Subject: Unpowered hip walking aid

We supply walking aids to a national chain of medical shops. Many of its customers walk every day but tire on the way home. We want an unpowered hip exoskeleton for them, worn on a belt and strapped to both thighs. It should take up energy as the leg goes back and help to lift the thigh forward. Nothing to charge.

We plan 8,000 a year. The chain reopens our prices every autumn and expects them to fall, so works cost must start at no more than 85 euros, and we can't stock long lists of left and right spares.

Each hip needs three strengths: 2.2, 2.6 and 3.1 N m with the thigh 30 degrees behind the body, before friction. Help starts at the same point of the stride at every strength. Wearers change it with two fingers while wearing it, and feel the steps. Seated, it must not push the legs. The hips move freely from 30 degrees behind to 100 in front.

It fits people of 1.50 to 1.90 m with waists of 700 to 1,100 mm. It weighs 1.2 kg at most, and at the hip stands out no more than 70 mm from the belt's padding, so that arms swing past. The belt takes our 38 mm webbing and its side-release buckle. Once fitted, the hip units stay in place with the buckle open.

Belt and thigh straps survive a 100 N pull, length settings hold 50 N, and a 20 N sideways snag at the thigh does no damage. Expect rain, sweat, one stride a second and 5 million strides.

Our maker has presses, lathes, machining centres, a moulding shop and a sewing room, and buys in castings, forgings, extrusions, rubber, sintered parts, springs, heat treatment and plating.

---

**What the hip has to feel**

The torque should build from nothing somewhere in front of the body to 3.1 N m at 30 degrees behind it, and vanish when the wearer sits. The thigh strap will sit about 340 mm from the hip axis, so the leg feels 3.1 / 0.34 = 9 N. That is gentle. The harder cases are a hand's 100 N on a strap and the 20 N snag.

**Cam or torsion spring**

A torsion spring on the hip axis is the simplest store. Rising from zero to 3.1 N m over 60 degrees, it has a rate of about 3 N m per radian. Turning it back to reach 2.2 N m moves the start of the help by 0.9 / 3 = 0.3 rad, or 17 degrees. The brief wants one starting point, so this loses.

A plate cam with a compression spring keeps the start fixed. The cam has a 12 mm base radius and lifts 9 mm between 30 degrees of flexion and 30 of extension. Beyond 30 of flexion it is round, so a seated leg feels no push. It ends its rise at 13.5 mm per radian.

The spring has 2.7 mm wire, 18.5 mm outside diameter and 8.5 active coils, which gives about 16.2 N/mm. Preloads of 1, about 3 and 5.2 mm settle the levels. At strong, 16.2 × (5.2 + 9) = 230 N, and 230 × 0.0135 = 3.1 N m. The other two give 2.2 and 2.6 N m. At strong, the wire works between about 215 and 585 MPa in a full stride.

A plain sliding follower at a friction of 0.1 would lose 0.1 × 230 × 0.021 = 0.5 N m, so an 11 mm roller on a needle bearing follows the cam.

**Keeping the pod flat**

The spring lies along a tail behind the hip, in the plane of the cam. The pod is then about 31 mm deep. Cam and lever are pressed onto one shaft and pinned to each other, so torque goes straight from one to the other. The shaft runs in two 8 mm flanged plastic bushes. At the rear stop the spring gives 249 N and the cam's slope adds about 120 N sideways, 277 N together. Shared between bushes of 8 × 5.5 mm, that is about 3 MPa.

The spring pushes the nut at the tail's end away from the pivot. A nylon base alone would bend under that pull and creep. A 1.5 mm steel plate therefore holds the outer bush and hooks the nut's lug, while the nut's foot bears on a rib of the base. The two supports lie on either side of the spring's line, and each takes about half.

**Changing strength with two fingers**

An M6 × 0.75 screw moves the spring's seat by 4.2 mm in 5.6 turns. Only a 1.2 mm tip rubs on the seat. Seated at strong, the load is 16.2 × 5.2 = 84 N and the thread needs about 0.05 N m. A ball drops into two flutes on the knob's neck and clicks every half turn. Weak and strong are stops, and medium is the sixth click. One ring shows on the neck at medium, two at weak.

**Reaching the thigh**

The pods lean in at the top by 9 degrees, as the hips do. A straight strut in that plane would stand 340 × sin 9° = 53 mm further out at the strap than at the hip, away from the thigh. So a flat lever leads to a knuckle whose pin leans 27 degrees forward from upright, and a 5 mm rod runs forward and bends down onto the front of the thigh. The pin lets it swing 55 degrees to each side, for thick or thin thighs and for feet set apart.

In use the rod carries about 2.6 N m, and 2,600 / 12.3 mm³ = 210 MPa. A snag at the longest setting more than doubles that, which calls for quenched and tempered 42CrMo4.

The thigh is about 0.245 of body height, 367 to 465 mm. A sleeve that slides 70 mm on the rod puts the strap about 300 to 365 mm below the hip axis, four fifths of the way down at both ends. A slit acetal collet under a screwed collar clamps it. Open hooks on the sleeve let the straps slip off without being reset.

**A belt that remembers its fitting**

Plain slots would let the brackets slide whenever the belt is slack. Each bracket tip instead weaves the webbing over a bar and under a lip, which nip it to 85 % of its thickness. The bars are split, so a fully sewn belt can be worked in. Each half bar is held at one end only, so it is 4.5 mm thick where the lip is 3. Polypropylene stiffeners spread the bracket's load along the pad.

**Where 85 euros decides**

Machined housings need no tools, but 16,000 hip units a year cannot carry the machining time. Bracket, pod base and sleeve are moulded in PA6-GF30, and the cover in ABS. They need draft and even walls, and the posts are cored. Lever and plate are stamped, the cam is sintered, the shaft headed and ground, the knuckle die-cast.

Price and spares also keep handed pieces to three: bracket, base and cover. The plate has holes for both hands, and the rod is one flat bend that serves either side. Bushes, needle bearing, pins, clip, ball plunger, buckle and tapes are bought. There are no cables.

**Putting it together and opening it again**

- Knob, nut, seat, spring and plunger are gripped as one unit at the weak setting, with about 25 N, and laid into the base behind a temporary pin.
- The pivot goes in with the cam's round part toward the roller. The plate is pressed on and screwed down, and the pin is drawn.
- Cover, bracket, knuckle with rod, and sleeve follow. The sewn belt comes last.
- For service, the cover's screws are reached from behind, two of them through the bracket's hub.

**Check against the brief**

- Three strengths: met, 2.2, 2.6 and 3.1 N m before friction. I expect to lose about 0.25 N m; to be tested.
- Same start at each strength, no push when seated: met. The rise always starts at 30 degrees of flexion.
- Movement: met, 35 degrees behind to 110 in front, against 30 and 100.
- Two-finger setting with steps: about 0.05 N m seated and 0.08 standing upright, plus the click's drag; to be tested with wearers.
- Height 1.50 to 1.90 m: met, the strap sits 300 to 365 mm down thighs of 367 to 465 mm.
- Waist 700 to 1,100 mm: met for closing (each spare end has about 250 mm and gives up 200), but missed for fit above about 860 mm. Above about 790 mm the bracket's front tip has to be moved past a bar tack, and above about 860 mm it rests on clothing beyond the pad. A longer pad would not close on small waists, so before release large ones need a separate pad under each front tip, tried on wearers. A quarter of the added waist lies between the back and each hip, so at 1,100 mm the tip stands (1,100 - 860) / 4 = 60 mm beyond the pad. How long the separate pads must be, and what holds them under the tips with the buckle open, has to be worked out.
- Mass: met by estimate, 980 g against 1,200.
- Stand-out at the hip: met, about 181 - 121 = 60 mm from pad to pod's outside, against 70.
- 38 mm webbing and buckle: met for width, with slots of 39 mm or more. The webbing's thickness sets the nip; I took 1.5 mm, which you must confirm.
- Hip units stay put with the buckle open: to be tested with wet webbing.
- 100 N on the straps: about 80 MPa estimated in the hook's corner and at the bars' roots. That is high for damp nylon; to be tested, and corner and roots must be thickened if they crack.
- Length holds 50 N: the clamp is estimated at 150 N; to be tested.
- 20 N snag: the rod holds by calculation, at about 500 MPa against 900. The lever sees about as much beside the knuckle, where C45 yields at 340 to 490: missed, until it is hardened and tempered well above 500 MPa or made thicker. The nylon pegs under the steel plate and the bracket's hub are to be tested. At about 28 N against a stop the 2 mm pin that keeps the rod from turning reaches its rated shear load. I accept that the pin goes first, since a stronger joint would pass the knock on to the hip, but the rod could then slide out and jab or trip the wearer. A safe end to such a knock is therefore missed. Before release the rod needs a second hold that lets it turn but not leave, tested with the pin sheared. Where it can sit has to be worked out: behind the pin's hole only 4.3 - 1.7 - 1 = 1.6 mm of rod is left, and a groove in front of the hole would notch the rod where it carries about half its moment. The model still lacks this hold, the stronger lever and the separate pads under the front tips.
- Rain and sweat: to be tested. Grease and a narrow slot are the only seals, because the lever has to leave the pod.
- 5 million strides: to be tested, spring and plunger first.
- 8,000 a year: the processes suit it, but painting, and grinding of shaft, roller and rod end, are on neither of the maker's lists and need a source.
- 85 euros: not costed. Common left and right pieces, moulding, stamping and standard bearings serve it. The works cost, and how it can fall each year, must be worked out from quotes before release.

design.py (build123d, millimetres) builds the pieces and their assembly, and ends with product, the parts list, where each made piece names the folder of its shop programs. Its other words: bodies: what moves as one, the first standing still; joins: how the copies of a body hold; joints: a tree, each at 0 in the pose drawn; stops: copies that meet at the end of a range; followers: pushed along until they touch; springs: their two ends; order: each copy with the way it comes from, and how far; show: about six seconds of the product at work; stands: false if it is held, hung or bolted down; mounted: what a wall, door or bench holds; yearly: how many are made in a year; spec: the ratings, loads, sizes and flows of such a product. Part 1 of 3:

FILE: design.py
"""Unpowered hip walking aid: a belt, and on each hip a cam-and-spring pod that lifts the thigh through a bent rod."""
import functools
import math

from build123d import *


LEFT, RIGHT = 1, -1  # the wearer's sides; the wearer faces -y
SIDES = (LEFT, RIGHT)
UPWARD = (Align.CENTER, Align.CENTER, Align.MIN)
LEAD_IN = 0.4  # at the mouths of holes

# Axes
HIP_X, HIP_Y, HIP_Z = 156, -8, 338  # where the hip axis crosses the lever's middle plane
LEAN = 9  # the pods lean in at the top, as the hips do
DROOP = 24  # the tails point this far below the belt's line
EXTENSION_STOP, FLEXION_STOP = -35, 110
SWIVEL_AHEAD, SWIVEL_BELOW = 44, 59  # the knuckle's axis from the hip axis, thigh upright
KNUCKLE_PITCH = 27
SWING_STOP = 55  # to each side of straight ahead
LENGTH_TRAVEL = 70  # for wearers of 1.5 to 1.9 m
KNOB_TRAVEL, LEVELS = 4.2, 3  # weak and strong are the stops; medium is the sixth of eleven clicks

FLEXION = 11
SWING = {LEFT: 28, RIGHT: 33}  # rods turned inward
CUFF_TURN = {LEFT: 58, RIGHT: 40}  # cuffs turned outward on their rods
STRAP_SAG = 6
DRAWN_OUT = {LEFT: 28, RIGHT: 39}  # sleeves from their shortest setting

# Belt. A side is (its normal's angle from the front, its distance from the middle, the radius of the corner after it)
BELT_Z = HIP_Z + 49
BELT_SIDES = [(0, 104, 25), (18, 111, 30), (42, 121, 58), (90, 121, 75), (132, 122, 25), (158, 117, 120), (180, 108, 0)]
FRONT, KEEPER_SIDE, FRONT_CLIP, FLANK, REAR_CLIP, LOIN = range(6)
PAD_H, PAD_END_R, PAD_GAP = 70, 30, 76  # the pad is open at the front
FACE_T, FOAM_T, LINING_T = 1, 8, 1  # laminated
PAD_T = FACE_T + FOAM_T + LINING_T
BINDING_W, BINDING_T, BINDING_R = 7, 1, 2  # a tape, folded over the pad's edge and sewn through
STITCH_IN, STITCH_DEPTH, LAP_L, LAP_RISE = 1.8, 0.4, 12, 0.6  # its seam draws a furrow, and its ends lap at the back
STIFFENER_H, STIFFENER_T, STIFFENER_SHORT, STIFFENER_GAP, STIFFENER_R = 48, 1.5, 8, 24, 8  # it runs under all three tacks of its side
WEB_W, WEB_T, WEB_GAP = 38, 1.5, 0.1
BUCKLE_LIFT, WEB_DESCENT, WEB_LANDS, WEB_BEND = 2.8, 18, 13.5, 5  # from the buckle the webbing comes down onto the pad's end
TACKS = [(KEEPER_SIDE, 16), (FLANK, -15), (LOIN, -27)]  # side, place along it: bar tacks through webbing, pad and stiffener, before, between and behind a bracket's tips
TACK_W, TACK_H, TACK_T = 2.5, 34, 0.4
TAIL_FOLD, TAIL_END = 36, -17  # the spare ends pass freely under the front tips, and lie doubled back on the flanks, where they are pulled; they let the belt out to 1.1 m
BUCKLE_W, BUCKLE_T, BUCKLE_BODY, BUCKLE_WALL, BUCKLE_EDGE = 44, 9.5, 38, 1.5, 1  # for 38 mm webbing, with a ladder lock on each half
BUCKLE_SLOTS, BUCKLE_SLOT, BUCKLE_END = (21, 28.2), 3, 34.5
KEEPER_W, KEEPER_BAR, KEEPER_SLOT, KEEPER_AT = 6, 2.3, 3.6, 60.5  # both layers run loose in it

# Bracket, seen along the hip axis: (rearward, up, corner radius)
BRACKET_T, BRACKET_BEND, BRACKET_SINK, BRACKET_EDGE = 3.2, 45, 3, 1.5
BRACKET_OUTLINE = [(-89.5, 35.5, 3), (-59, 33, 22), (-26, -39, 42), (26, -42, 36), (56, 4, 40), (64, 30, 40), (89, 56, 3),
                   (90, 33.5, 2.5), (102.5, 33.5, 3), (102.5, 85, 5), (82, 85, 6), (35, 39, 14), (-30, 36, 40), (-64, 63, 3), (-65, 82, 8), (-89.5, 86, 3)]
CLIP_LIFT, CLIP_DENT, CLIP_ROOTS = 9.3, 0.4, (-75.5, 92.5)  # the tips' faces over the pad; beyond the roots, two rails stand on it
TIP_ROOTS, TIP_RISE, TIP_PROUD, TIP_EDGE, BRACKET_ENDS = (-63, 80), 1, 0.3, 0.8, (-70, 84)  # the raised frames at the tips; the plate ends inside them
TIP_WINDOWS = [(-68.2, 51, 3.2, 24), (-72.8, 52.5, 3, 21), (-71.2, 71, 6, 8), (84, 68, 3, 22), (88.6, 70, 3, 20)]  # middle, width, height
# At each tip the belt's one loaded layer is woven over a bar and under a lip, and nipped between them, so that the bracket stays where it is set
LADDERS = {FRONT_CLIP: (-84, 12.5), REAR_CLIP: (97, -10)}  # the lip's outer face; the slope at which the webbing climbs from its tack to the bar
LADDER_H, LIP_R, BAR_R, BAR_STAGGER, NIP, WEAVE_EASE = 39.5, 1.5, 2.25, 0.5, 0.85, 20  # for 38 mm webbing; the bar is the thicker, as each of its halves is held at one end only
BAR_SPLIT = 2  # the sewn belt is worked in through a split in each bar, and a front tip is moved past its tack for a large waist
LIP_H, BROW_BACK, TAIL_WAY, TAIL_SLOPES = 3, 5, 4.8, (4, 30)  # the spare end runs over the front lip and under the brow behind it
HUB_R, HUB_DEPTH, HUB_FLARE = 34.5, 18, 3
MOUNT_R, MOUNT_ANGLES, MOUNT_BOSS_D, INSERT_D, INSERT_L = 25, (75, 195, 315), 9, 5, 5  # three M4
ACCESS_D = 5  # the cover's screws come out through the hub

# Pod: x along the tail, z outward from the base's back. Outlines run from the tail's top round the nose
POD_RIM = [(87, 11), (68, 19), (48, 29.5), (24, 38), (0, 40), (-21, 34.5), (-35, 19), (-39.5, 0), (-34, -20), (-20, -34.5), (0, -40), (15, -37.5), (29, -31.5), (51, -19.5), (69, -13), (87, -11)]
POD_CREST = [(86, 6), (68, 9.5), (48, 15.5), (25, 21), (3, 22), (-10, 19.5), (-19, 11), (-22, 0), (-19, -11), (-10, -19.5), (2, -24), (15, -24), (28, -20), (50, -11), (68, -7), (86, -6)]
SEAM_Z, CREST_BLEND, TAIL_BLEND = 11, 1.5, 0.8
POD_WALL, BASE_WALL = 2, 2.2
FLANK_LEVELS = [(SEAM_Z, 0), (18, 0.27), (25, 0.68), (32, 1.12)]  # height, share of the way from rim to crest
CROWN_ROWS = [(-45, 52, 21.5), (-10, 54, 28), (25, 50, 30.5), (60, 30, 28.5), (95, 12, 24)]  # x, half width, height
CRESCENT = [(16, 29), (3, 20), (-9, 14), (-15, 0), (-9, -14), (5, -20), (24, -28)]  # foot of the step round the plateau's nose
CRESCENT_Z, CRESCENT_RISE, CRESCENT_RUN = 27, 3, 7
BASE_LEVELS = [(0, 5), (3.5, 1.2), (SEAM_Z, 0.2)]  # height, inset from the rim
TAIL_SCREWS = [(50, 14.8), (50, -14.8)]  # on each side of the spring
HUB_SCREWS = [(15.5, 23), (-13.5, 24)]
COVER_SCREWS = TAIL_SCREWS + HUB_SCREWS
COVER_BOSS_D, BASE_BOSS_D, SPIGOT_H, COVER_SCREW_Z = 4.8, 8, 1.5, 7.5
COVER_PILOT, COVER_PILOT_Z, COVER_HOLE, WELL_D = 1.7, 18, 2.4, 4.6  # for 2.2 thread-forming screws
SLOT_Z = 5.5  # floor of the lever's slot
KNOB_D, KNOB_L, KNOB_EDGE, KNOB_SKIRT_D, KNOB_SKIRT_L, KNOB_GAP = 12, 7, 0.8, 11.4, 3, 0.5
NECK_D, KNOB_HOLE = 9, 9.6
TAIL_WALL_X = POD_RIM[0][0] - 2 * BASE_WALL

# Hip mechanism
AXIS_Z = 13  # of roller, spring and knob
BUSH_D, BUSH_OD, BUSH_L, BUSH_FLANGE, BUSH_T = 8, 10, 5.5, 15, 1  # ISO 3547 flanged bush
SHIM_OD, SHIM_T = 14, 0.5  # DIN 988
HUB_Z, END_PLAY = 5, 0.2  # the play is set by the outer shim's thickness
REAMED = 0.4  # the bushes' seats are made so much under size, and reamed to H7
LEVER_T, CAM_T, SHAFT_COLLAR, JOURNAL_D, JOURNAL_L = 3, 7, 3.2, 7.96, 5.6
HUB_BORE, HUB_GRIP, SHAFT_STEP = 10, 0.03, 0.5  # cam and lever are pressed on against the collar; the seat's end runs on the bush's flange
DRIVE_PIN_D, DRIVE_PIN_R, DRIVE_PIN_ANGLE = 3, 12, -85  # ISO 8752: it leads the torque from the cam straight into the lever
SHAFT_Z = HUB_Z + BUSH_T
LEVER_Z = SHAFT_Z + SHAFT_STEP + LEVER_T / 2
SHAFT_SEAT = SHAFT_STEP + LEVER_T + CAM_T
COLLAR_TOP = SHAFT_Z + SHAFT_SEAT + SHAFT_COLLAR
PLATE_Z, PLATE_T = COLLAR_TOP + SHIM_T + END_PLAY + BUSH_T, 1.5
PLATE_BORE, PLATE_COLLAR = BUSH_OD - REAMED / 2, BUSH_L - BUSH_T - PLATE_T  # drawn up, so that it holds the whole bush
POST_Y, PEG_Y = 14.8, 13.7
PLATE_SCREWS, PLATE_HOLE = [(26.5, POST_Y), (26.5, -POST_Y), (1, 16.8)], 3.2
PLATE_PEGS, PEG_D, PEG_GRIP = [(13, PEG_Y), (35, -PEG_Y)], 3.5, 0.06  # the plate is pressed onto them: they place it, and take the cam's side push off its screws
POST_D, POST_PILOT, POST_PILOT_L, POST_CORE = 6.7, 2.3, 12, 2.6  # for 2.9 thread-forming screws
CAM_R, CAM_LIFT, CAM_START, CAM_STROKE, CAM_END_RATE, CAM_OVERRUN, CAM_NOSE = 12, 9, 30, 60, 13.5, 10, 3  # the rate in mm a radian
NEEDLE_BEARING_BORE, NEEDLE_BEARING_OD, NEEDLE_BEARING_L = 4, 8, 8  # HK0408
NEEDLE_BEARING_NEEDLE, NEEDLE_BEARING_N, NEEDLE_BEARING_WALL = 1.5, 8, 0.5
ROLLER_D, ROLLER_EDGE = 11, 0.3
ROLLER_PIN_D, ROLLER_PIN_L, ROLLER_PIN_LEAD = NEEDLE_BEARING_BORE, 16, 0.63  # ISO 8734
ROLLER_BORE, PIN_HOLE = NEEDLE_BEARING_OD - 0.02, ROLLER_PIN_D - 0.08  # press fits
PLUNGER_W, FORK_GAP, FORK_DEPTH, PLUNGER_SEAT, SLIDE_PLAY = 22, 8.6, 1.5, 5, 0.2
PLUNGER_H, PLUNGER_NOSE, ROLLER_ROOM = 2 * (PLATE_Z - AXIS_Z - SLIDE_PLAY), ROLLER_D / 2 - 0.7, ROLLER_D / 2 + 0.4
FINGER_L, FINGER_W, FINGER_BORE, NOSE_BEVEL, SPIGOT_L = 8, 3.2, 20.8, 3, 3.5
CHANNEL_FROM, CHANNEL_TO, CHANNEL_WALL = {1: 10, -1: 23}, 45.5, 2.1  # the cam pushes the plunger on the upper wall; the lever passes the lower one
GUIDE_Y, BED_Z = PLUNGER_W / 2 + SLIDE_PLAY, AXIS_Z - PLUNGER_H / 2 - SLIDE_PLAY
STRIP_FROM, STRIP_L, STRIP_H, STRIP_T = 12, 29, PLUNGER_H + SLIDE_PLAY, 0.5  # bright stainless steel lines the upper wall; channel, cam, roller and stem are greased
HOLD_BACK, HOLD_BACK_D = (11.8, 6.8), 2.5  # a pin through the floor keeps the plunger off the cam until the plate is screwed down
RIB_T, SPOKE_ANGLES, SPOKE_Z = 1.6, (75, 135, 195, 255, 315), 4.8
TIE_Y, TIE_T, TIE_LAP, RAMP_TO, RAMP_R = 9.9, 2, 3, 61, 10  # the channel's walls run on beside the spring, and slope down to the seam
SPRING_WIRE, SPRING_OD, SPRING_FREE, SPRING_COILS, SPRING_PRELOAD = 2.7, 18.5, 48, 8.5, 1  # its ends are ground; a full stride at the strong level takes it from 215 to 585 MPa
SEAT_D, SEAT_T, SPIGOT_D, CUP_D, CUP_DEPTH, SEAT_FLOOR, SEAT_PLAY = 17.5, 1.5, 12.8, 9.6, 2.8, 2, 0.2
STEM_D, STEM_PITCH, STEM_RELIEF, PILOT_D, PILOT_L, TIP_D = 6, 0.75, 1.5, 5, 2.6, 1.2  # M6 x 0.75; only its small tip turns on the seat, so that the knob is light
KNOB_TURNS = KNOB_TRAVEL / STEM_PITCH
WEAK_X = CAM_R + ROLLER_D / 2 + PLUNGER_SEAT + SPRING_FREE - SPRING_PRELOAD  # the spring's end at the weak level
SEAT_X = WEAK_X - KNOB_TRAVEL
CLIP_D, CLIP_OD, CLIP_T = 3.2, 7, 0.6  # DIN 6799; it is the knob's stop at the weak level
NUT_W, NUT_L, NUT_EDGE, NUT_FLOOR, NUT_BOSS_D, NUT_BOSS_L, NUT_PLAY = 12.4, 12, 2.2, 2.5, 9, 3.5, 0.2  # it carries the thread, the guide of the knob's neck and the ball plunger
LUG_L, LUG_W, LUG_LEAD, FOOT_W = 3, 4.4, 1, 8  # the nut's lug hooks into the steel plate and its foot bears low in the base: they share the spring's force, and nothing is bent
NUT_X = WEAK_X + SEAT_T + 0.3  # its front; the boss reaches into the seat
ABUTMENT_X, ABUTMENT_T, GUSSET_Y, KERB_Z = NUT_X + LUG_L, 2.4, 3, 3.7
SHOULDER_X = NUT_X + NUT_FLOOR  # here the knob's neck stops at the strong level
STEM_L, NECK_L = NUT_FLOOR + NUT_BOSS_L + KNOB_TRAVEL, POD_RIM[0][0] + KNOB_GAP - SHOULDER_X
TIP_DEPTH = SEAT_X - (SHOULDER_X - STEM_L - PILOT_L)  # from the spring's end
PLATE_BRIDGE = 3  # behind the lug
PLATE_HALF = [(ABUTMENT_X + PLATE_BRIDGE, 5.9, 2.5), (66, 7.5, 20), (45, 11.9, 10), (35.5, 18.8, 4), (8, 18.8, 6), (4, 21, 4), (-3.5, 21, 4), (-10.5, 6, 8)]
WINDOW_HALF = [(ABUTMENT_X, 3, 0.75), (NUT_X, 3, 2), (WEAK_X - 0.5, 4.4, 2), (21.5, 4.4, 1.5)]  # for the spring's back and the lug
DETENT_D, DETENT_L, DETENT_RIM_D, DETENT_RIM_L, BALL_D, BALL_STROKE = 4, 5, 4.6, 1, 3, 0.8  # a smooth spring plunger, pressed into the nut
DETENT_X, DETENT_Z, DETENT_GRIP, DETENT_WAY = SHOULDER_X + KNOB_TRAVEL + 2, AXIS_Z + NECK_D / 2 + 0.15, 0.02, 4.8  # it goes in through the nut's far wall
FLUTES, FLUTE_D, FLUTE_DEPTH, FLUTE_L = 2, 2.5, 0.5, 8  # they run along the neck, so the ball meets them wherever the thread starts
MARK_W, MARK_DEPTH = 0.5, 0.2  # one ring on the neck shows at medium, two at weak
FLUTE_AT = (NECK_D + FLUTE_D) / 2 - FLUTE_DEPTH
FLUTE_RIM = ((NECK_D ** 2 - FLUTE_D ** 2) / 4 + FLUTE_AT ** 2) / (2 * FLUTE_AT)  # the ball rests on both rims
BALL_DROP = (NECK_D + BALL_D) / 2 - FLUTE_RIM - math.sqrt((BALL_D ** 2 - NECK_D ** 2) / 4 + FLUTE_RIM ** 2)
BUFFER_D, BUFFER_L, BUFFER_Z, BUFFER_AT, BUFFER_GRIP, CUP_WALL, KEEP_D = 8, 7.2, 3.2, (36.5, 29), 0.6, 1.8, 2.4

# Lever, knuckle and rod
LEVER_W, LEVER_HUB_R, LEVER_ROOT, KNEE_R, KNEE_ANGLE = 11, 11, 20, 37, 18
KNUCKLE_W, KNUCKLE_T, KNUCKLE_BACK, KNUCKLE_EDGE = 16, 12, 24, 3.5
TANG_END, TANG_W, TANG_PINS, TANG_PIN_D, TANG_PLAY = 8, 8.2, (12.5, 19), 2.5, 0.2  # behind the swivel; it bottoms in its socket
LINER_D, LINER_OD, LINER_L = 8, 10, 3  # wrapped bushes lined with PTFE, pressed in flush
SWIVEL_D, SWIVEL_JOURNAL, SWIVEL_PLAY, SWIVEL_EDGE = 9.8, 7.96, 0.1, 0.4  # its shoulders run between the bushes
SWIVEL_BODY = KNUCKLE_T - 2 * (LINER_L + SWIVEL_PLAY)
SWIVEL_MOUTH = 7.4  # countersunk where the rod enters, so that the rod bears under the journals and not on the shoulders' thin lips
CROSS_PIN_D, CROSS_PIN_L, PIN_GRIP = 2, 10, 0.04  # ISO 8752
ROD_PLAY, ROD_FIT_TO, ROD_LEAD = 0.05, 6, 0.5  # the rod's end is ground, and slides into the swivel by hand
ROD_PIN_X, ROD_PIN_MOUTH = -1.7, 2.6  # behind the swivel's middle, where the rod carries under a third of its moment
ROD_D, ROD_BEND, ROD_R, ROD_OUT, ROD_DOWN, ROD_TAIL = 5, 78, 70, 128, 192, 4.3  # of quenched and tempered bar, stress-relieved after bending
ROD_TAP_D, ROD_TAP_L, ROD_DRILL_D, ROD_DRILL_L, STOP_WASHER_T, STOP_HEAD_H = 3, 7, 2.5, 9, 0.5, 2.4

# Sleeve and cuff: z up the sleeve from its foot
SLEEVE_D, SLEEVE_L = 12, 106
THREAD_L, THREAD_PITCH = 11, 1  # M12 x 1, as long as the collar has room for
SHOULDER_Z, BORE_D, BORE_MOUTH, GUIDE_D = 86, 7.4, 8.9, 5.3
PLUG_L = SHOULDER_Z - LENGTH_TRAVEL - STOP_WASHER_T - STOP_HEAD_H
PLUG_D, PLUG_SCREW_D, PLUG_SCREW_L, PLUG_SCREW_HOLE = 8.5, 3, 10, 3.2  # an M3 set screw pins it from behind
SIGHT_D, SIGHT_Z, SIGHT_PITCH, SIGHTS = 2, 36, 14, 5  # they show where the rod ends
WING_SWEEP, CUFF_T, CUFF_WEB, CUFF_EDGE, CUFF_BLEND = 18, 6.5, 2.8, 1.2, 2  # the hooks are solid: 200 N on one gives 80 MPa in its corner
CUFF_OUTLINE = [(3, 0.5, 0), (22, 1, 25), (34, 5, 6), (34, 37, 10), (19, 37, 1.9), (19, 33, 1.9), (26, 33, 2), (26, 9.2, 4.4), (17, 9.2, 4.4), (17, 32, 6), (3, 50, 0)]
CUFF_POCKET = [(7, 3.2, 1), (12, 3.4, 1), (14.2, 14, 6), (14.2, 31, 3.5), (7, 41, 0.8)]  # the plate is cored from behind
COLLET_SMALL, COLLET_BIG, COLLET_ANGLE, COLLET_SLIT, COLLET_GRIP = 6.3, 8.1, 20, 1.2, 0.04  # so steep that it lets go
COLLET_BODY = 4 * THREAD_PITCH  # between its cones
COLLAR_D, COLLAR_Z, COLLAR_L, COLLAR_SKIRT, COLLAR_TIP_D = 17.5, 96, 19, 10, 11
COLLAR_TAP_L = SLEEVE_L - COLLAR_Z + 1.5 * THREAD_PITCH
COLLAR_FLOOR = COLLAR_TAP_L + 1.5 * THREAD_PITCH
STRAP_W, STRAP_WIDE, STRAP_T, STRAP_Z, THIGH_PAD_T = 22, 38, 1.5, 20.5, 3
RING_Y, RING_X, RING_R = 69, 79, 52  # half depth, half width and corner of the strap's ring
STRAP_TURN_X, THIGH_PAD_X, STRAP_STEP, STRAP_SLACK, STRAP_END, STRAP_LANDS = 24, 37, 10, 1.1, 14, 30
FASTENER_W, FASTENER_T, FASTENER_IN = 20, 1, 3  # hook tape under each strap's end, loop tape all round the pad


def sin(degrees):
    return math.sin(math.radians(degrees))


def cos(degrees):
    return math.cos(math.radians(degrees))


def tan(degrees):
    return math.tan(math.radians(degrees))


def polar(radius, degrees):
    return Vector(radius * cos(degrees), radius * sin(degrees))


def cam_lift(flexion):
    """Lift of the plunger: none while sitting, a soft start, then a nearly steady rate."""
    t = max(CAM_START - flexion, 0) / CAM_STROKE
    rate = CAM_END_RATE * math.radians(CAM_STROKE)
    return CAM_LIFT + rate * (t - 1) if t > 1 else CAM_LIFT * (3 - 2 * t) * t * t + rate * (t - 1) * t * t


ROLLER_X = CAM_R + ROLLER_D / 2 + cam_lift(FLEXION)
SPRING_FITTED = SEAT_X - ROLLER_X - PLUNGER_SEAT


# Outlines and paths

def fillets(corners, closed):
    """For each corner (x, y, radius): where its arc starts, passes and ends, its radius and its turn to the left."""
    points, arcs = [Vector(x, y) for x, y, _ in corners], []
    for k in range(len(points)) if closed else range(1, len(points) - 1):
        here, radius = points[k], corners[k][2]
        into, out = (here - points[k - 1]).normalized(), (points[(k + 1) % len(points)] - here).normalized()
        turn = math.degrees(math.atan2(into.cross(out).Z, into.dot(out)))
        reach = radius * tan(abs(turn) / 2)
        middle = here + (out - into).normalized() * radius * (1 / cos(turn / 2) - 1)
        arcs.append((here - into * reach, middle, here + out * reach, radius, turn))
    return arcs


def outline(corners):
    """The face inside rounded corners."""
    arcs = fillets(corners, closed=True)
    with BuildSketch() as sketch:
        with BuildLine():
            for before, (start, middle, end, radius, _) in zip(arcs[-1:] + arcs, arcs):
                if (start - before[2]).length > 1e-4:
                    Line(before[2], start)
                if radius:
                    ThreePointArc(start, middle, end)
        make_face()
    face = sketch.face()
    return face if face.normal_at().Z > 0 else -face


def runs(corners):
    """Straights and bends of a band's middle line: (length before it, start, heading, length, radius, turn)."""
    here, done, found = Vector(corners[0][:2]), 0, []
    last = Vector(corners[-1][:2])
    for start, _, end, radius, turn in fillets(corners, closed=False) + [(last, last, last, 0, 0)]:
        heading, straight, curved = (start - here).normalized(), (start - here).length, radius * math.radians(abs(turn))
        found.append((done, here, heading, straight, 0, 0))
        if turn:
            found.append((done + straight, start, heading, curved, radius, turn))
        here, done = end, done + straight + curved
    return found


def developed(corners):
    return sum(run[3] for run in runs(corners))


def band(blank, corners, thickness):
    """A flat blank stood on edge and laid along a path. Its outline turns only on the straights."""
    with BuildPart() as part:
        for done, start, heading, length, radius, turn in runs(corners):
            right = heading.cross(Vector(0, 0, 1))
            plane = Plane(start, x_dir=heading, z_dir=right)
            for patch in (blank & Face.make_rect(length, 200, Plane((done + length / 2, 0, 0)))).faces():
                if turn:
                    box = patch.bounding_box()
                    section = Face.make_rect(thickness, box.size.Y, Plane(start + Vector(0, 0, box.center().Y), x_dir=right, z_dir=heading))
                    hand = math.copysign(1, turn)
                    revolve(section, Axis(start - right * hand * radius, (0, 0, hand)), abs(turn))
                else:
                    extrude(patch.moved(plane.location * Pos(-done, 0, -thickness / 2)), amount=thickness, dir=right)
    return part.part


def shifted(sides, lifts):
    """Sides moved outward, all by one distance or each by its own. A hollow corner has a negative radius."""
    lifts = lifts if isinstance(lifts, list) else [lifts] * len(sides)
    return [(angle, distance + lift, radius + lift) for (angle, distance, radius), lift in zip(sides, lifts)]


def meeting(sides):
    """The corners at which neighbouring sides meet."""
    return [((e * cos(a) - d * cos(b)) / sin(b - a), (e * sin(a) - d * sin(b)) / sin(b - a), abs(radius)) for (a, d, radius), (b, e, _) in zip(sides, sides[1:])]


def on_side(side, along, radius=0):
    """The place on a side, so far from the foot of its normal."""
    angle, distance, _ = side
    return (distance * sin(angle) + along * cos(angle), along * sin(angle) - distance * cos(angle), radius)


def both_halves(half):
    return half + [(-x, y, radius) for x, y, radius in reversed(half)]


def strip(length, width, radius):
    """Corners of a plain blank."""
    return oblong(0, length, -width / 2, width / 2, radius)


def narrowed(corners, inset):
    """The corners of the same outline, set in all round."""
    turns, found = [arc[4] for arc in fillets(corners, closed=True)], []
    hand = math.copysign(1, sum(turns))
    for before, (x, y, radius), turn in zip(corners[-1:] + corners, corners, turns):
        heading = math.degrees(math.atan2(y - before[1], x - before[0]))
        point = Vector(x, y) + polar(inset / cos(turn / 2), heading + turn / 2 + 90 * hand)
        found.append((point.X, point.Y, radius and max(radius - inset * math.copysign(1, turn) * hand, 0.2)))
    return found


def drafted(corners, low, high, draft):
    """A prism over an outline, true to it at the height low and narrowing toward the height high."""
    with BuildPart() as part:
        loft([outline(corners).moved(Pos(0, 0, low)), outline(narrowed(corners, abs(high - low) * tan(draft))).moved(Pos(0, 0, high))], ruled=True)
    return part.part


def pegs(places, diameter, low, high, draft=0.5):
    """Round bosses or core pins, of that diameter at the height high and widening toward the height low."""
    way = Vector(0, 0, math.copysign(1, high - low))
    return [Solid.make_cone(diameter / 2 + abs(high - low) * tan(draft), diameter / 2, abs(high - low), Plane((x, y, low), z_dir=way)) for x, y in places]


def lead_ins(places, diameter, mouth, inward):
    """Chamfers for holes whose mouths lie at that height."""
    return pegs(places, diameter - 0.2, mouth, mouth + inward * (LEAD_IN + 0.1), 45)


def oblong(x0, x1, y0, y1, radius=0):
    return [(x0, y0, radius), (x1, y0, radius), (x1, y1, radius), (x0, y1, radius)]


def revolved(profile):
    """A round piece about z from its half section: (radius, height) or (radius, height, corner radius)."""
    with BuildPart() as part:
        revolve(outline([(*corner, 0)[:3] for corner in profile]).moved(Plane.XZ.location), Axis.Z)
    return part.part


def other_hand(piece):
    with BuildPart() as part:
        add(piece)
        mirror(about=Plane.XZ, mode=Mode.REPLACE)
    return part.part


# Frames

def hub_frame(side):
    """On the back of the pod: x rearward, z outward along the hip axis."""
    hip = Pos(side * HIP_X, HIP_Y, HIP_Z) * Rot(0, -side * LEAN, 0)
    return hip * Plane((-side * LEVER_Z, 0, 0), x_dir=(0, 1, 0), z_dir=(side, 0, 0)).location


def pod_frame(side):
    return hub_frame(side) * Rot(0, 0, -side * DROOP)


def flat_frame(side, height):
    """For the flat pieces that are turned over for the right side: y is up on both."""
    return pod_frame(side) * Pos(0, 0, height) * Rot(90 - 90 * side, 0, 0)


def leg_frame(side, height):
    return flat_frame(side, height) * Rot(0, 0, DROOP - FLEXION)


def tail_frame(side, x):
    """On the spring's axis, z toward the knob."""
    return pod_frame(side) * Pos(x, 0, AXIS_Z) * Rot(0, 90, 0)


KNUCKLE_ON_LEVER = Plane((-SWIVEL_AHEAD, -SWIVEL_BELOW, 0), x_dir=polar(1, 180 + KNUCKLE_PITCH), z_dir=polar(1, 90 + KNUCKLE_PITCH)).location


def knuckle_frame(side):
    return leg_frame(side, LEVER_Z) * KNUCKLE_ON_LEVER


def rod_frame(side):
    return knuckle_frame(side) * Rot(0, 0, -side * SWING[side])


ROD_END = Pos(ROD_OUT, 0, 0) * Rot(0, ROD_BEND - 90, 0) * Pos(0, 0, -ROD_DOWN)


def sleeve_frame(side):
    return rod_frame(side) * ROD_END * Pos(0, 0, LENGTH_TRAVEL - DRAWN_OUT[side] - SHOULDER_Z) * Rot(0, 0, 90 + side * CUFF_TURN[side])


HOOK_X = STRAP_TURN_X + 4
HOOK_Y = (HOOK_X - SLEEVE_D / 2) * tan(WING_SWEEP) + CUFF_T / 2 - CUFF_EDGE


def strap_frame(side):
    """The ring sags about the hooks' posts."""
    return sleeve_frame(side) * Pos(0, HOOK_Y, STRAP_Z) * Rot(-STRAP_SAG, 0, 0) * Pos(0, -HOOK_Y, 0)


# Belt

PAD_START = (PAD_GAP / 2 - BELT_SIDES[KEEPER_SIDE][1] * sin(BELT_SIDES[KEEPER_SIDE][0])) / cos(BELT_SIDES[KEEPER_SIDE][0])


def pad_path(depth):
    """Middle line of a layer that lies so far under the pad's face."""
    sides = shifted(BELT_SIDES, -depth)[KEEPER_SIDE:]
    return both_halves([on_side(sides[0], PAD_START)] + meeting(sides))


def pad_layer(depth, thickness):
    path = pad_path(depth + thickness / 2)
    return strip(developed(path), PAD_H, PAD_END_R), path, thickness


def stiffener_path():
    sides = shifted(BELT_SIDES, -FACE_T - STIFFENER_T / 2)[KEEPER_SIDE:]
    return [on_side(sides[0], PAD_START + STIFFENER_SHORT)] + meeting(sides) + [on_side(sides[-1], -STIFFENER_GAP / 2)]


def over_pad(clip, height, y):
    """The place at y that lies so high over the pad under a tip."""
    angle, distance, _ = BELT_SIDES[clip]
    return Vector((distance + height + y * cos(angle)) / sin(angle), y)


def ladder(clip):
    """A bracket's tip seen from above: the middles of the lip's nose and of the bar's nose and heel."""
    end, stagger = LADDERS[clip][0], LIP_R + BAR_R + BAR_STAGGER
    outward = math.copysign(1, end)
    lip = over_pad(clip, WEB_T + LIP_R, HIP_Y + end - outward * LIP_R)
    nose = lip + Vector(-math.sqrt((LIP_R + BAR_R + NIP * WEB_T) ** 2 - stagger ** 2), outward * stagger)
    return lip, nose, over_pad(clip, BAR_R - CLIP_DENT / 2, nose.Y)


def passing(place, angle, clear, radius):
    """The side at that angle which passes so far outside a place."""
    return angle, place.dot(polar(1, angle - 90)) + clear, radius


def crossing(clip, radius):
    """The side on which the webbing passes between bar and lip."""
    lip, nose, _ = ladder(clip)
    angle = math.degrees(math.atan2(lip.X - nose.X, nose.Y - lip.Y)) + math.copysign(WEAVE_EASE, LADDERS[clip][0])
    return passing(lip + (nose - lip).normalized() * (LIP_R + NIP * WEB_T / 2), angle, 0, radius)


def ramp(clip, radius):
    """The side on which the webbing climbs from a tack to the tip's bar."""
    beside = KEEPER_SIDE if clip == FRONT_CLIP else LOIN
    return passing(ladder(clip)[1], BELT_SIDES[beside][0] - LADDERS[clip][1], BAR_R + WEB_T / 2, radius)


def webbing_path():
    """From the left spare end through the buckle's bars, round the back through all four tips, and out to the right spare end."""
    front, keeper, front_clip, flank, rear_clip, loin, back = shifted(BELT_SIDES, [BUCKLE_LIFT + WEB_T / 2] + [WEB_T / 2] * 6)
    tight, wide, (inner, outer), (lip, nose, _) = LIP_R + WEB_T / 2, BAR_R + WEB_T / 2, BUCKLE_SLOTS, ladder(FRONT_CLIP)
    close, over_tack = WEB_T + WEB_GAP, WEB_T + WEB_GAP + TACK_T
    descent = passing(Vector(on_side(keeper, WEB_LANDS)[:2]), keeper[0] + WEB_DESCENT, 0, -WEB_BEND)
    doubled = [(*front[:2], WEB_BEND), descent, (*keeper[:2], -WEB_BEND), ramp(FRONT_CLIP, wide)]
    loaded = doubled + [crossing(FRONT_CLIP, -tight), front_clip, flank, (*rear_clip[:2], -tight), crossing(REAR_CLIP, wide), ramp(REAR_CLIP, -WEB_BEND), loin, back]
    level, dive = (front_clip[0] + slope for slope in TAIL_SLOPES)
    spare = [*shifted(doubled, [close, over_tack, over_tack, close]), passing(nose, level, wide + close, tight),
             passing(lip + Vector(LIP_H, 0), dive, tight + 2 * WEB_GAP, -WEB_BEND), *shifted([front_clip, flank], over_tack)]
    returning = shifted([flank], over_tack + 2 * WEB_T)[0]
    fold = [on_side(returning, TAIL_END), *[on_side(side, TAIL_FOLD, WEB_T - WEB_GAP) for side in (returning, spare[-1])]]
    low, top = -front[1], -front[1] - 5 * WEB_T - 0.1
    loop = [(outer - 0.3, low - close, tight), (outer - 0.3, top, tight), (inner + 0.3, top, tight), (inner + 0.3, low, tight)]
    return both_halves(fold + meeting(spare)[::-1] + loop + meeting(loaded))


# Each soft piece: the corners of its blank, its path and its thickness
WAIST_FACE = pad_layer(0, FACE_T)
WAIST_FOAM = pad_layer(FACE_T, FOAM_T)
WAIST_LINING = pad_layer(FACE_T + FOAM_T, LINING_T)
STIFFENER = strip(developed(stiffener_path()), STIFFENER_H, STIFFENER_R), stiffener_path(), STIFFENER_T
WEBBING = strip(developed(webbing_path()), WEB_W, 1), webbing_path(), WEB_T


def laid(blank, path, thickness):
    return band(outline(blank), path, thickness)


def make_waist_face():
    return laid(*WAIST_FACE)


def make_waist_foam():
    return laid(*WAIST_FOAM)


def make_waist_lining():
    return laid(*WAIST_LINING)


def make_pad_binding():
    """One tape, folded over the pad's edge all round."""
    inner, outer, hem = PAD_T / 2, PAD_T / 2 + BINDING_T, BINDING_T - BINDING_W
    furrow = [(outer - STITCH_DEPTH * (k == 0), hem + STITCH_IN + k * STITCH_DEPTH, 0) for k in (-1, 0, 1)]
    section = outline(both_halves([(inner, 0, 0), (inner, hem, 0), (outer, hem, 0), *furrow, (outer, BINDING_T, BINDING_R)]))
    lap = outline(both_halves([(inner, 0, 0), (inner, hem, 0), (outer + LAP_RISE, hem, 0), (outer + LAP_RISE, BINDING_T + LAP_RISE, BINDING_R + LAP_RISE)]))
    path, up = runs(pad_path(PAD_T / 2)), Vector(0, 0, 1)
    with BuildPart() as binding:
        for k, (_, start, heading, length, radius, turn) in enumerate(path):
            right, top = heading.cross(up), start + heading * PAD_END_R * (k == 0) + up * PAD_H / 2
            profile = section.moved(Plane(top, x_dir=right, z_dir=-heading).location)
            if turn:
                hand = math.copysign(1, turn)
                revolve(profile, Axis(start - right * hand * radius, up * hand), abs(turn))
            else:
                extrude(profile, amount=length - PAD_END_R * (k in (0, len(path) - 1)), dir=heading)
            if k == 0:  # down the round ends
                foot = section.moved(Plane(start + up * (PAD_H / 2 - PAD_END_R), x_dir=right, z_dir=-up).location)
                end = revolve(profile, Axis(top - up * PAD_END_R, right), 90, mode=Mode.PRIVATE) + extrude(foot, amount=PAD_H / 2 - PAD_END_R, dir=-up, mode=Mode.PRIVATE)
                add([end, end.mirror(Plane.YZ)])
        mirror(about=Plane.XY)
        extrude(lap.moved(Plane.YZ.location * Pos(BELT_SIDES[-1][1] - PAD_T / 2, PAD_H / 2)), amount=LAP_L / 2, both=True)
    return binding.part


def make_belt_stiffener():
    return laid(*STIFFENER)


def make_webbing():
    """Woven to its width, with selvedges; only its ends are cut."""
    return laid(*WEBBING)


def make_bar_tack():
    """The stitches, as they stand on the webbing."""
    with BuildPart() as tack:
        with BuildSketch(Plane.XZ):
            SlotOverall(TACK_H, TACK_W, rotation=90)
        extrude(amount=TACK_T)
    return tack.part


def belt_place(side, line, along):
    """On a side of the belt, x along it and -y outward."""
    x, y, _ = on_side(line, along)
    return Pos(side * x, y, BELT_Z) * Rot(0, 0, side * line[0])


def buckle_ladder():
    """The end of a buckle half, with the two bars that lock the webbing."""
    root, (inner, outer) = BUCKLE_BODY / 2 + 0.1, BUCKLE_SLOTS
    with BuildPart() as ladder:
        side_view = [(root - 1.6, 0, 0), (BUCKLE_END, 0, 2), (BUCKLE_END, BUCKLE_T - 1.5, 3), (inner, BUCKLE_T, 0), (root - 1.6, BUCKLE_T, 0)]
        extrude(outline(side_view).moved(Plane.XZ.location), amount=BUCKLE_W / 2, both=True)
        fillet([edge for face in ladder.faces().filter_by(Axis.Y) for edge in face.edges().sort_by(Axis.X)[1:]], BUCKLE_EDGE)
        with Locations((inner, 0), (outer, 0)):
            Box(BUCKLE_SLOT, WEB_W + 1, 3 * BUCKLE_T, mode=Mode.SUBTRACT)
        with Locations((inner + 10, 0, 0)):  # both layers pass under the bars
            Box(20, WEB_W + 1, 4 * WEB_T + 0.4, mode=Mode.SUBTRACT)
        with Locations(((inner + outer) / 2, 0, 5 * WEB_T)):
            Box(outer - inner, WEB_W + 1, BUCKLE_T, align=UPWARD, mode=Mode.SUBTRACT)
    return ladder.part


def make_buckle_socket():
    length = BUCKLE_BODY - 3.4
    with BuildPart() as socket:
        with BuildSketch():
            with Locations((-0.1, 0)):
                Rectangle(length + 0.2, BUCKLE_W)
        extrude(amount=BUCKLE_T)
        fillet(socket.edges().filter_by(Axis.X), BUCKLE_EDGE)
        add(buckle_ladder().rotate(Axis.Z, 180))
        with Locations((1, 0, BUCKLE_T / 2)):  # the pocket for the prongs
            Box(length, BUCKLE_W - 6, BUCKLE_T - 2 * BUCKLE_WALL, mode=Mode.SUBTRACT)
            Box(20, BUCKLE_W, BUCKLE_T - 2 * BUCKLE_WALL, mode=Mode.SUBTRACT)
        with BuildSketch():  # bays for finger and thumb
            with Locations((1, BUCKLE_W / 2 + 4), (1, -BUCKLE_W / 2 - 4)):
                Circle(10.5)
        extrude(amount=BUCKLE_T, mode=Mode.SUBTRACT)
    return socket.part


def make_buckle_plug():
    root, edge = BUCKLE_BODY / 2 - 1, BUCKLE_W / 2
    prong = [(root, edge - 6.2, 0), (root, edge - 3.2, 0), (10.8, edge - 3.2, 0), (10.8, edge - 0.5, 0), (-2, edge - 0.5, 20), (-12, edge - 7, 1), (-11, edge - 10, 1), (0, edge - 6.2, 10)]
    with BuildPart() as plug:
        add(buckle_ladder())
        for corners in (prong, [(x, -y, r) for x, y, r in prong], [(root, -2.5, 0), (root, 2.5, 0), (-8, 2.5, 2), (-8, -2.5, 2)]):
            extrude(outline(corners).moved(Pos(0, 0, BUCKLE_WALL + 0.2)), amount=BUCKLE_T - 2 * BUCKLE_WALL - 0.4)
    return plug.part


def make_keeper():
    with BuildPart() as keeper:
        with BuildSketch(Plane.YZ):
            RectangleRounded(KEEPER_SLOT + 2 * KEEPER_BAR, WEB_W + 1 + 2 * KEEPER_BAR, 2.5)
            RectangleRounded(KEEPER_SLOT, WEB_W + 1, 0.5, mode=Mode.SUBTRACT)
        extrude(amount=KEEPER_W / 2, both=True)
        fillet([edge for face in keeper.faces().filter_by(Axis.X) for edge in face.outer_wire().edges()], BUCKLE_EDGE)
    return keeper.part


KEEPER_LINE = shifted([ramp(FRONT_CLIP, 0)], (KEEPER_SLOT - WEB_T) / 2)[0]  # it lies against the loaded layer


# Bracket

BODY_TO_BRACKET = hub_frame(LEFT).inverse()


def under_bracket(depth):
    """All that lies so far under the bracket's face, which leans at the hub and stands upright at the tips."""
    hub, sections = hub_frame(LEFT).position, []
    for z in (HIP_Z - 58, HIP_Z + 112):
        across = hub.X - (z - hub.Z) * tan(LEAN) - (BRACKET_SINK + depth) / cos(LEAN)
        front, rear = ((angle, distance + CLIP_LIFT - depth, BRACKET_BEND - depth) for angle, distance, _ in (BELT_SIDES[FRONT_CLIP], BELT_SIDES[REAR_CLIP]))
        ends = on_side(front, -80), on_side(rear, 90)
        corners = [ends[0], *meeting([front, (90, across, BRACKET_BEND - depth), rear]), ends[1], (-20, ends[1][1], 0), (-20, ends[0][1], 0)]
        sections.append(outline(corners).moved(BODY_TO_BRACKET * Pos(0, 0, z)))
    with BuildPart() as part:
        loft(sections, ruled=True)
    return part.part


def between(roots, height, draft):
    """The wedge between two places along the bracket; roots hold at the height given."""
    (front, rear), over, under = roots, (20 - height) * tan(draft), (140 + height) * tan(draft)
    with BuildPart() as part:
        extrude(outline([(front + over, 20, 0), (front - under, -140, 0), (rear + under, -140, 0), (rear - over, 20, 0)]).moved(Plane.XZ.location), amount=150, both=True)
    return part.part


@functools.cache
def behind_bracket():
    """The room on the wearer's side of the bracket, with the dish of its hub."""
    with BuildPart() as room:
        add(under_bracket(BRACKET_T))
        add(between(CLIP_ROOTS, -36, 3), mode=Mode.INTERSECT)
        add(under_bracket(CLIP_LIFT + CLIP_DENT))
        add(revolved([(0, -BRACKET_T), (HUB_R - BRACKET_T + 0.4, -BRACKET_T, 1), (HUB_R - BRACKET_T + 0.4 + HUB_FLARE, -BRACKET_T - HUB_DEPTH), (0, -BRACKET_T - HUB_DEPTH)]))
    return room.part


def upright(face):
    """A prism in the bracket's frame, over a face that is seen from above."""
    with BuildPart() as part:
        extrude(face.moved(Pos(0, 0, BELT_Z)), amount=150, both=True)
    return BODY_TO_BRACKET * part.part


@functools.cache
def weave(clip):
    """The webbing's way through a tip: the room under the lip, open to the wearer, and the room over the bar, open outward."""
    (lip, nose, heel), outward, front = ladder(clip), math.copysign(1, LADDERS[clip][0]), clip == FRONT_CLIP
    brow = over_pad(clip, TAIL_WAY + LIP_R, lip.Y + BROW_BACK) if front else lip  # the edge of the tip's face

    def beside(middle, out, along, radius=0):
        return (middle.X + out, middle.Y + outward * along, radius)

    lean, edge, slim, wide = 20 * tan(2), LIP_R - 0.1, BAR_R - 0.1, BAR_R + 0.15
    bars = [[beside(brow, -LIP_R, LIP_R, edge), beside(brow, -LIP_R, -LIP_R, edge), beside(brow, 20, -LIP_R - lean), beside(brow, 20, LIP_R - lean)],
            [beside(nose, BAR_R, slim + 0.05, slim), beside(nose, BAR_R, -slim - 0.05, slim), beside(heel, -BAR_R, -wide, BAR_R), beside(heel, -BAR_R, wide, BAR_R)]]
    parting = [beside(brow, 20, -lean), beside(brow, 0, 0), beside(brow, -0.3, edge), beside(heel, 0, 0.08 - wide), beside(heel, 0, 12)]
    if front:  # here the lip stands free
        bars.append([beside(lip, -LIP_R, LIP_R, edge), beside(lip, -LIP_R, -LIP_R, edge), *[beside(lip, LIP_H + LIP_R, hand * edge, edge - 0.1) for hand in (-1, 1)]])
        parting[3:3] = [beside(lip, -0.1, -edge), beside(lip, -0.1, edge)]
    middle = (BODY_TO_BRACKET * Pos(lip.X - LIP_R, lip.Y, BELT_Z)).position
    slot, rooms = oblong(middle.X - 25, middle.X + 25, middle.Y - LADDER_H / 2, middle.Y + LADDER_H / 2), []
    for corners, flare in (([beside(heel, -30, 12), beside(brow, -40, -10), beside(brow, 20, -9)], -1), ([beside(brow, 20, 20)], 1)):
        with BuildPart() as room:
            add(drafted(narrowed(slot, 26 * tan(1) - 0.5 * (flare > 0)), middle.Z - 26 * flare, middle.Z + 40 * flare, -1))
            add(upright(outline(parting + corners)), mode=Mode.INTERSECT)
            if flare < 0:
                add(under_bracket(BRACKET_T), mode=Mode.INTERSECT)
            add([upright(outline(bar)) for bar in bars], mode=Mode.SUBTRACT)
        rooms.append(room.part)
    return rooms


def bar_split(clip):
    _, _, heel = ladder(clip)
    foot = (BODY_TO_BRACKET * Pos(heel.X - BAR_R, heel.Y, BELT_Z)).position
    return drafted(oblong(foot.X - BAR_R - 0.3, foot.X + BAR_R + 0.3, foot.Y - BAR_SPLIT / 2, foot.Y + BAR_SPLIT / 2), foot.Z - 1, foot.Z + 12, -0.5)


def rail_bevels():
    """The rails slope down to the bars, as the webbing does."""
    sides = shifted([ramp(clip, 0) for clip in LADDERS], 0.4 - WEB_T / 2)
    return [upright(outline([on_side(side, -90), on_side(side, 90), on_side(far, 90), on_side(far, -90)])) for side, far in zip(sides, shifted(sides, 20))]


def past_rails(clip):
    """The rails end blunt, just past the bar."""
    _, _, heel = ladder(clip)
    return upright(outline(oblong(0, heel.X - BAR_R - LIP_R, heel.Y - 25, heel.Y + 25)))


def tip_windows():
    return [drafted(oblong(x - width / 2, x + width / 2, y - height / 2, y + height / 2, 0.8), -18 if x > 0 else -24, -46, 1) for x, y, width, height in TIP_WINDOWS]


MOUNTS = [tuple(polar(MOUNT_R, angle))[:2] for angle in MOUNT_ANGLES]


def mount_holes():
    """Clearance for M4, countersunk for ISO 10642, and the driver's way to the cover's screws."""
    hole = revolved([(0, 1), (2.25, 1), (2.25, 2.25 - BRACKET_T), (4.5, -BRACKET_T), (4.6, -BRACKET_T - 1), (0, -BRACKET_T - 1)])
    holes = [hole.moved(Pos(x, y)) for x, y in MOUNTS] + pegs(HUB_SCREWS, ACCESS_D, -BRACKET_T - 1, 1, 1)
    return [hole.rotate(Axis.Z, -DROOP) for hole in holes]


def outer_rim(part):
    """The edges round the faces that look away from the wearer."""
    edges = [edge for face in part.faces() if face.normal_at().Z > 0.3 for edge in face.edges()]
    return [edge for edge in edges if edges.count(edge) == 1]


@functools.cache
def make_bracket_left():
    with BuildPart() as plate:
        add(under_bracket(0))
        add(drafted(narrowed(BRACKET_OUTLINE, -0.4), -70, 2, 0.7), mode=Mode.INTERSECT)
        for x in BRACKET_ENDS:
            split(bisect_by=Plane((x, 0, 0), z_dir=(-x, 0, 0)))
        fillet([edge for edge in outer_rim(plate) if edge.bounding_box().size.X > 0.01], BRACKET_EDGE)
    with BuildPart() as frames:
        add(under_bracket(-TIP_RISE))
        add(between(TIP_ROOTS, -28, -3), mode=Mode.SUBTRACT)
        add(drafted(narrowed(BRACKET_OUTLINE, -0.4 - TIP_PROUD), -70, 2, 0.7), mode=Mode.INTERSECT)
        fillet(outer_rim(frames), TIP_EDGE)
    with BuildPart() as bracket:
        add([plate.part, frames.part])
        add(revolved([(0, 0), (HUB_R, 0, 2), (HUB_R + HUB_FLARE, -HUB_DEPTH), (0, -HUB_DEPTH)]))
        add(behind_bracket(), mode=Mode.SUBTRACT)
        add(rail_bevels(), mode=Mode.SUBTRACT)
        for clip in LADDERS:
            add([*weave(clip), bar_split(clip), past_rails(clip)], mode=Mode.SUBTRACT)
        add(tip_windows() + mount_holes(), mode=Mode.SUBTRACT)
    return bracket.part


def make_bracket_right():
    return other_hand(make_bracket_left())


# Pod

def pod_section(height, share=0, inset=0):
    """The pod's outline, part of the way from its rim to its crest, and set in from there."""
    points = [Vector(rim) * (1 - share) + Vector(crest) * share for rim, crest in zip(POD_RIM, POD_CREST)]
    last, moved = len(points) - 1, []
    for k, point in enumerate(points):
        along = (points[min(k + 1, last)] - points[max(k - 1, 0)]).normalized()
        inward = Vector(-1, -math.copysign(1, point.Y)) if k in (0, last) else Vector(-along.Y, along.X)
        moved.append(point + inward * inset + Vector(0, 0, height))
    knots = [sum(map(math.dist, POD_RIM[:k], POD_RIM[1:k + 1])) for k in range(last + 1)]
    return Face(Wire([Edge.make_spline(moved, parameters=knots), Edge.make_line(moved[-1], moved[0])]))


def crown(depth):
    """The dome of the cover's top."""
    with BuildPart() as part:
        for x, half_width, height in CROWN_ROWS:
            with BuildSketch(Plane.YZ.offset(x)):
                Ellipse(half_width + 8 - depth, height - depth)
        loft()
    return part.part

@functools.cache
def cover_body(depth=0):
    """The cover as a solid, or the room that lies so far under its skin."""
    rim, *levels = FLANK_LEVELS
    lowest = pod_section(rim[0] - depth / 2, rim[1], depth)
    with BuildPart() as body:
        loft([lowest] + [pod_section(height - 0.7 * depth, share, 0.8 * depth) for height, share in levels])
        if depth:
            add(crown(depth), mode=Mode.INTERSECT)
        else:
            add(above_plateau(), mode=Mode.SUBTRACT)
            flank = body.faces().sort_by_distance((-45, 0, 2 * SEAM_Z))[0]
            fillet([edge for edge in flank.edges() if min((edge @ 0).Z, (edge @ 1).Z) > SEAM_Z + 1], CREST_BLEND)
            fillet(body.faces().sort_by(Axis.X)[-1].edges().sort_by(Axis.Z)[1:], TAIL_BLEND)
    return body.part


def above_plateau():
    """What is scooped from the cover's top: it leaves the crescent step at the nose and the dome behind it."""
    sections = []
    for spread, height in ((0, SEAM_Z + 2), (0, CRESCENT_Z), (2 * CRESCENT_RUN, CRESCENT_Z + 2 * CRESCENT_RISE)):
        foot = [Vector(x, y, height) + Vector(x - 8, y).normalized() * (spread + (height - CRESCENT_Z) * tan(8)) for x, y in CRESCENT]
        rear = [Vector(92, math.copysign(60, point.Y), height) for point in (foot[-1], foot[0])]
        sections.append(Face(Wire([Edge.make_spline(foot, parameters=list(range(len(foot)))), *Wire.make_polygon([foot[-1], *rear, foot[0]], close=False).edges()])))
    with BuildPart() as scoop:
        loft(sections, ruled=True)
        add(crown(0), mode=Mode.SUBTRACT)
    return scoop.part


def notch(width, x0, x1, reach):
    """A round-ended notch on the spring's axis that opens, with draft, so far up or down."""
    half, far = width / 2, width / 2 + abs(reach) * tan(3)
    with BuildPart() as part:
        with BuildSketch(Plane.YZ.offset(x0)):
            with BuildLine():
                Polyline((-half, AXIS_Z), (-far, AXIS_Z + reach), (far, AXIS_Z + reach), (half, AXIS_Z))
                ThreePointArc((half, AXIS_Z), (0, AXIS_Z - math.copysign(half, reach)), (-half, AXIS_Z))
            make_face()
        extrude(amount=x1 - x0)
    return part.part


@functools.cache
def make_pod_cover_left():
    foot = SEAM_Z - SPIGOT_H
    with BuildPart() as inside:
        add(pegs(COVER_SCREWS, COVER_BOSS_D, 32, foot))
        add(pegs(BUFFERS, KEEP_D, 32, SEAM_Z))  # these keep the stop pads in their cups
        add(drafted(oblong(ABUTMENT_X + 0.5, ABUTMENT_X + 0.5 + RIB_T, -5, 5), 30, PLATE_Z + PLATE_T + 0.1, 0.5))  # keeps the plate on the nut's lug
        add(cover_body(POD_WALL / 2), mode=Mode.INTERSECT)
    with BuildPart() as cover:
        add(cover_body())
        add(cover_body(POD_WALL), mode=Mode.SUBTRACT)
        add(inside.part)
        add(pegs(COVER_SCREWS, COVER_BOSS_D, SEAM_Z + 1, foot))
        add(pegs(COVER_SCREWS, COVER_PILOT, foot, COVER_PILOT_Z) + lead_ins(COVER_SCREWS, COVER_PILOT, foot, 1), mode=Mode.SUBTRACT)
        add(notch(KNOB_HOLE, TAIL_WALL_X, 95, -10), mode=Mode.SUBTRACT)
    return cover.part


def make_pod_cover_right():
    return other_hand(make_pod_cover_left())


@functools.cache
def base_body(depth=0):
    """The base as a solid, or the room that lies so far inside it."""
    (low, wide), (knee, near), (high, rim) = BASE_LEVELS
    with BuildPart() as body:
        loft([pod_section(low + depth, 0, wide + 0.4 * depth), pod_section(knee + 0.4 * depth, 0, near + depth), pod_section(high + depth / 2, 0, rim + depth)], ruled=True)
        if not depth:
            fillet([edge for edge in body.edges() if edge.center().X > TAIL_WALL_X and edge.bounding_box().size.Z > 1], TAIL_BLEND)
    return body.part


def lever_angle(flexion):
    return DROOP - 90 - KNEE_ANGLE - flexion


def beside_lever(flexion, along, aside):
    """A place in the pod, along the lever at that flexion and so far to its extension side."""
    return tuple(polar(along, lever_angle(flexion)) + polar(aside, lever_angle(flexion) + 90))[:2]


BUFFERS = [beside_lever(EXTENSION_STOP, BUFFER_AT[0], (LEVER_W + BUFFER_D) / 2), beside_lever(FLEXION_STOP, BUFFER_AT[1], -(LEVER_W + BUFFER_D) / 2)]


def lever_way():
    """The room in which the lever swings, out through the rim."""
    clear = LEVER_W / 2 + 1.2
    corners = [(0, 0), beside_lever(EXTENSION_STOP, 14, clear), beside_lever(EXTENSION_STOP, 130, clear), (0, -130), (-130, -130),
               beside_lever(FLEXION_STOP, 130, -clear - 36), beside_lever(FLEXION_STOP, KNEE_R - 3, -clear), beside_lever(FLEXION_STOP, 14, -clear)]
    return drafted([(*corner, 0) for corner in corners], SLOT_Z, SEAM_Z + 2, -3)


def screw_wells(grow=0):
    """Counterbores in the base's back, for the cover's screws."""
    return pegs(COVER_SCREWS, WELL_D + 2 * grow, -1, COVER_SCREW_Z + grow)


def post_cores(grow=0):
    """The posts are hollowed from the back."""
    return pegs(PLATE_SCREWS, POST_CORE + 2 * grow, 0, PLATE_Z - POST_PILOT_L - 2 + grow)


def tie(hand, top):
    """A wall beside the spring, from the channel to the nut's abutment."""
    return drafted(oblong(CHANNEL_TO - TIE_LAP, ABUTMENT_X + 1, hand * TIE_Y, hand * (TIE_Y + TIE_T)), BASE_WALL / 2, top, 0.5)


def tie_ramps():
    side_view = [(CHANNEL_FROM[-1], SEAM_Z - 1, 0), (RAMP_TO + 4, SEAM_Z - 1, 0), (RAMP_TO + 4, SEAM_Z, 0), (RAMP_TO, SEAM_Z, RAMP_R), (CHANNEL_TO, PLATE_Z, 0), (CHANNEL_FROM[-1], PLATE_Z, 0)]
    with BuildPart() as ramps:
        extrude(outline(side_view).moved(Plane.XZ.location), amount=POST_Y, both=True)
        add(tie(LEFT, PLATE_Z) + tie(RIGHT, PLATE_Z), mode=Mode.INTERSECT)
    return ramps.solids()


def nut_cradle():
    """The room for the nut's body, with round corners."""
    half, low, high = (NUT_W + NUT_PLAY) / 2, AXIS_Z - NUT_W / 2, SEAM_Z + 1
    with BuildPart() as room:
        extrude(outline(both_halves([(half + (high - low) * tan(1), high, 0), (half, low, NUT_EDGE - NUT_PLAY)])).moved(Plane.YZ.offset(NUT_X).location), amount=NUT_L, dir=(1, 0, 0))
    return room.part


@functools.cache
def base_moulding():
    floor = BASE_WALL / 2
    with BuildPart() as low:  # all that is tied to the wall
        add(pegs(COVER_SCREWS, BASE_BOSS_D, floor, SEAM_Z))
        add(pegs(BUFFERS, BUFFER_D + 2 * CUP_WALL, floor, SEAM_Z))
        add(drafted(oblong(ABUTMENT_X, ABUTMENT_X + ABUTMENT_T, -16, 16), floor, SEAM_Z, 0.5))  # the nut's foot bears on this rib, and its body lies in it
        add(nut_cradle(), mode=Mode.SUBTRACT)
        add(drafted(oblong(NUT_X - NUT_PLAY - RIB_T, NUT_X - NUT_PLAY, -16, 16), floor, KERB_Z, 0.5))  # a kerb before the foot takes knocks on the knob
        for hand in SIDES:  # gussets back the rib
            add(drafted(oblong(ABUTMENT_X + 1, POD_RIM[0][0], hand * (GUSSET_Y - RIB_T / 2), hand * (GUSSET_Y + RIB_T / 2)), floor, AXIS_Z - NUT_W / 2, 0.5))
            add(tie(hand, SEAM_Z))
        add(base_body(BASE_WALL / 2), mode=Mode.INTERSECT)
    with BuildPart() as base:
        add(base_body())
        add(base_body(BASE_WALL), mode=Mode.SUBTRACT)
        add(low.part)
        add(tie_ramps())
        add(lever_way(), mode=Mode.SUBTRACT)
        add(pegs([(0, 0)], BUSH_FLANGE + 1, floor, HUB_Z))
        add(pegs(MOUNTS, MOUNT_BOSS_D, floor, SLOT_Z))
        spoke = drafted(oblong(BUSH_OD / 2 + 1, MOUNT_R + 8.5, -RIB_T / 2, RIB_T / 2), floor, SPOKE_Z, 1)
        add([spoke.rotate(Axis.Z, angle) for angle in SPOKE_ANGLES])
        add(pegs(PLATE_SCREWS, POST_D, floor, PLATE_Z))
        add(pegs(PLATE_PEGS, PEG_D + PEG_GRIP, floor, PLATE_Z + PLATE_T) + pegs(PLATE_PEGS, PEG_D + PEG_GRIP - 2 * tan(20), PLATE_Z + PLATE_T, PLATE_Z + PLATE_T + 1, 20))
        for hand, start in CHANNEL_FROM.items():  # the plunger's channel: a wall and a rail on each side
            add(drafted(oblong(start, CHANNEL_TO, hand * (GUIDE_Y - 0.05), hand * (GUIDE_Y + CHANNEL_WALL + STRIP_T * (hand > 0))), floor, PLATE_Z, 0.5))
            add(drafted(oblong(CHANNEL_FROM[1] + 0.5, CHANNEL_TO - 1, hand * (GUIDE_Y + 0.9), hand * (GUIDE_Y - 2)), floor, BED_Z, 0.5))
        add(drafted(oblong(STRIP_FROM - 0.1, STRIP_FROM + STRIP_L + 0.1, GUIDE_Y - 1, GUIDE_Y + STRIP_T), BED_Z, PLATE_Z + 0.1, -0.5), mode=Mode.SUBTRACT)
        add(drafted(oblong(BUSH_OD / 2 + 1, WINDOW_HALF[-1][0], -RIB_T / 2, RIB_T / 2), floor, BED_Z, 1))  # the middle rail, under the roller's pin
        add(pegs([HOLD_BACK], HOLD_BACK_D, BASE_WALL + 0.5, -1), mode=Mode.SUBTRACT)
        add(notch(KNOB_HOLE, TAIL_WALL_X, 95, 10), mode=Mode.SUBTRACT)
        add(pegs(BUFFERS, BUFFER_D - BUFFER_GRIP, SEAM_Z + 1, BUFFER_Z), mode=Mode.SUBTRACT)
        add(pegs(PLATE_SCREWS, POST_PILOT, PLATE_Z, PLATE_Z - POST_PILOT_L) + post_cores(), mode=Mode.SUBTRACT)
        add(screw_wells() + pegs(COVER_SCREWS, COVER_BOSS_D + 0.2, SEAM_Z + 1, SEAM_Z - SPIGOT_H), mode=Mode.SUBTRACT)
        with Locations(*COVER_SCREWS):
            Cylinder(COVER_HOLE / 2, SEAM_Z, align=UPWARD, mode=Mode.SUBTRACT)
        with Locations(*MOUNTS):  # for M4 heat-set inserts
            Cylinder(INSERT_D / 2, SLOT_Z, align=UPWARD, mode=Mode.SUBTRACT)
        Cylinder((BUSH_OD - REAMED) / 2, HUB_Z, align=UPWARD, mode=Mode.SUBTRACT)
        add(lead_ins([(0, 0)], BUSH_OD, HUB_Z, -1) + lead_ins(MOUNTS, INSERT_D, 0, 1) + lead_ins(PLATE_SCREWS, POST_PILOT, PLATE_Z, -1), mode=Mode.SUBTRACT)
    return base.part


@functools.cache
def make_pod_base_left():
    with BuildPart() as base:
        add(base_moulding())
        Cylinder(BUSH_OD / 2, HUB_Z, align=UPWARD, mode=Mode.SUBTRACT)
    return base.part
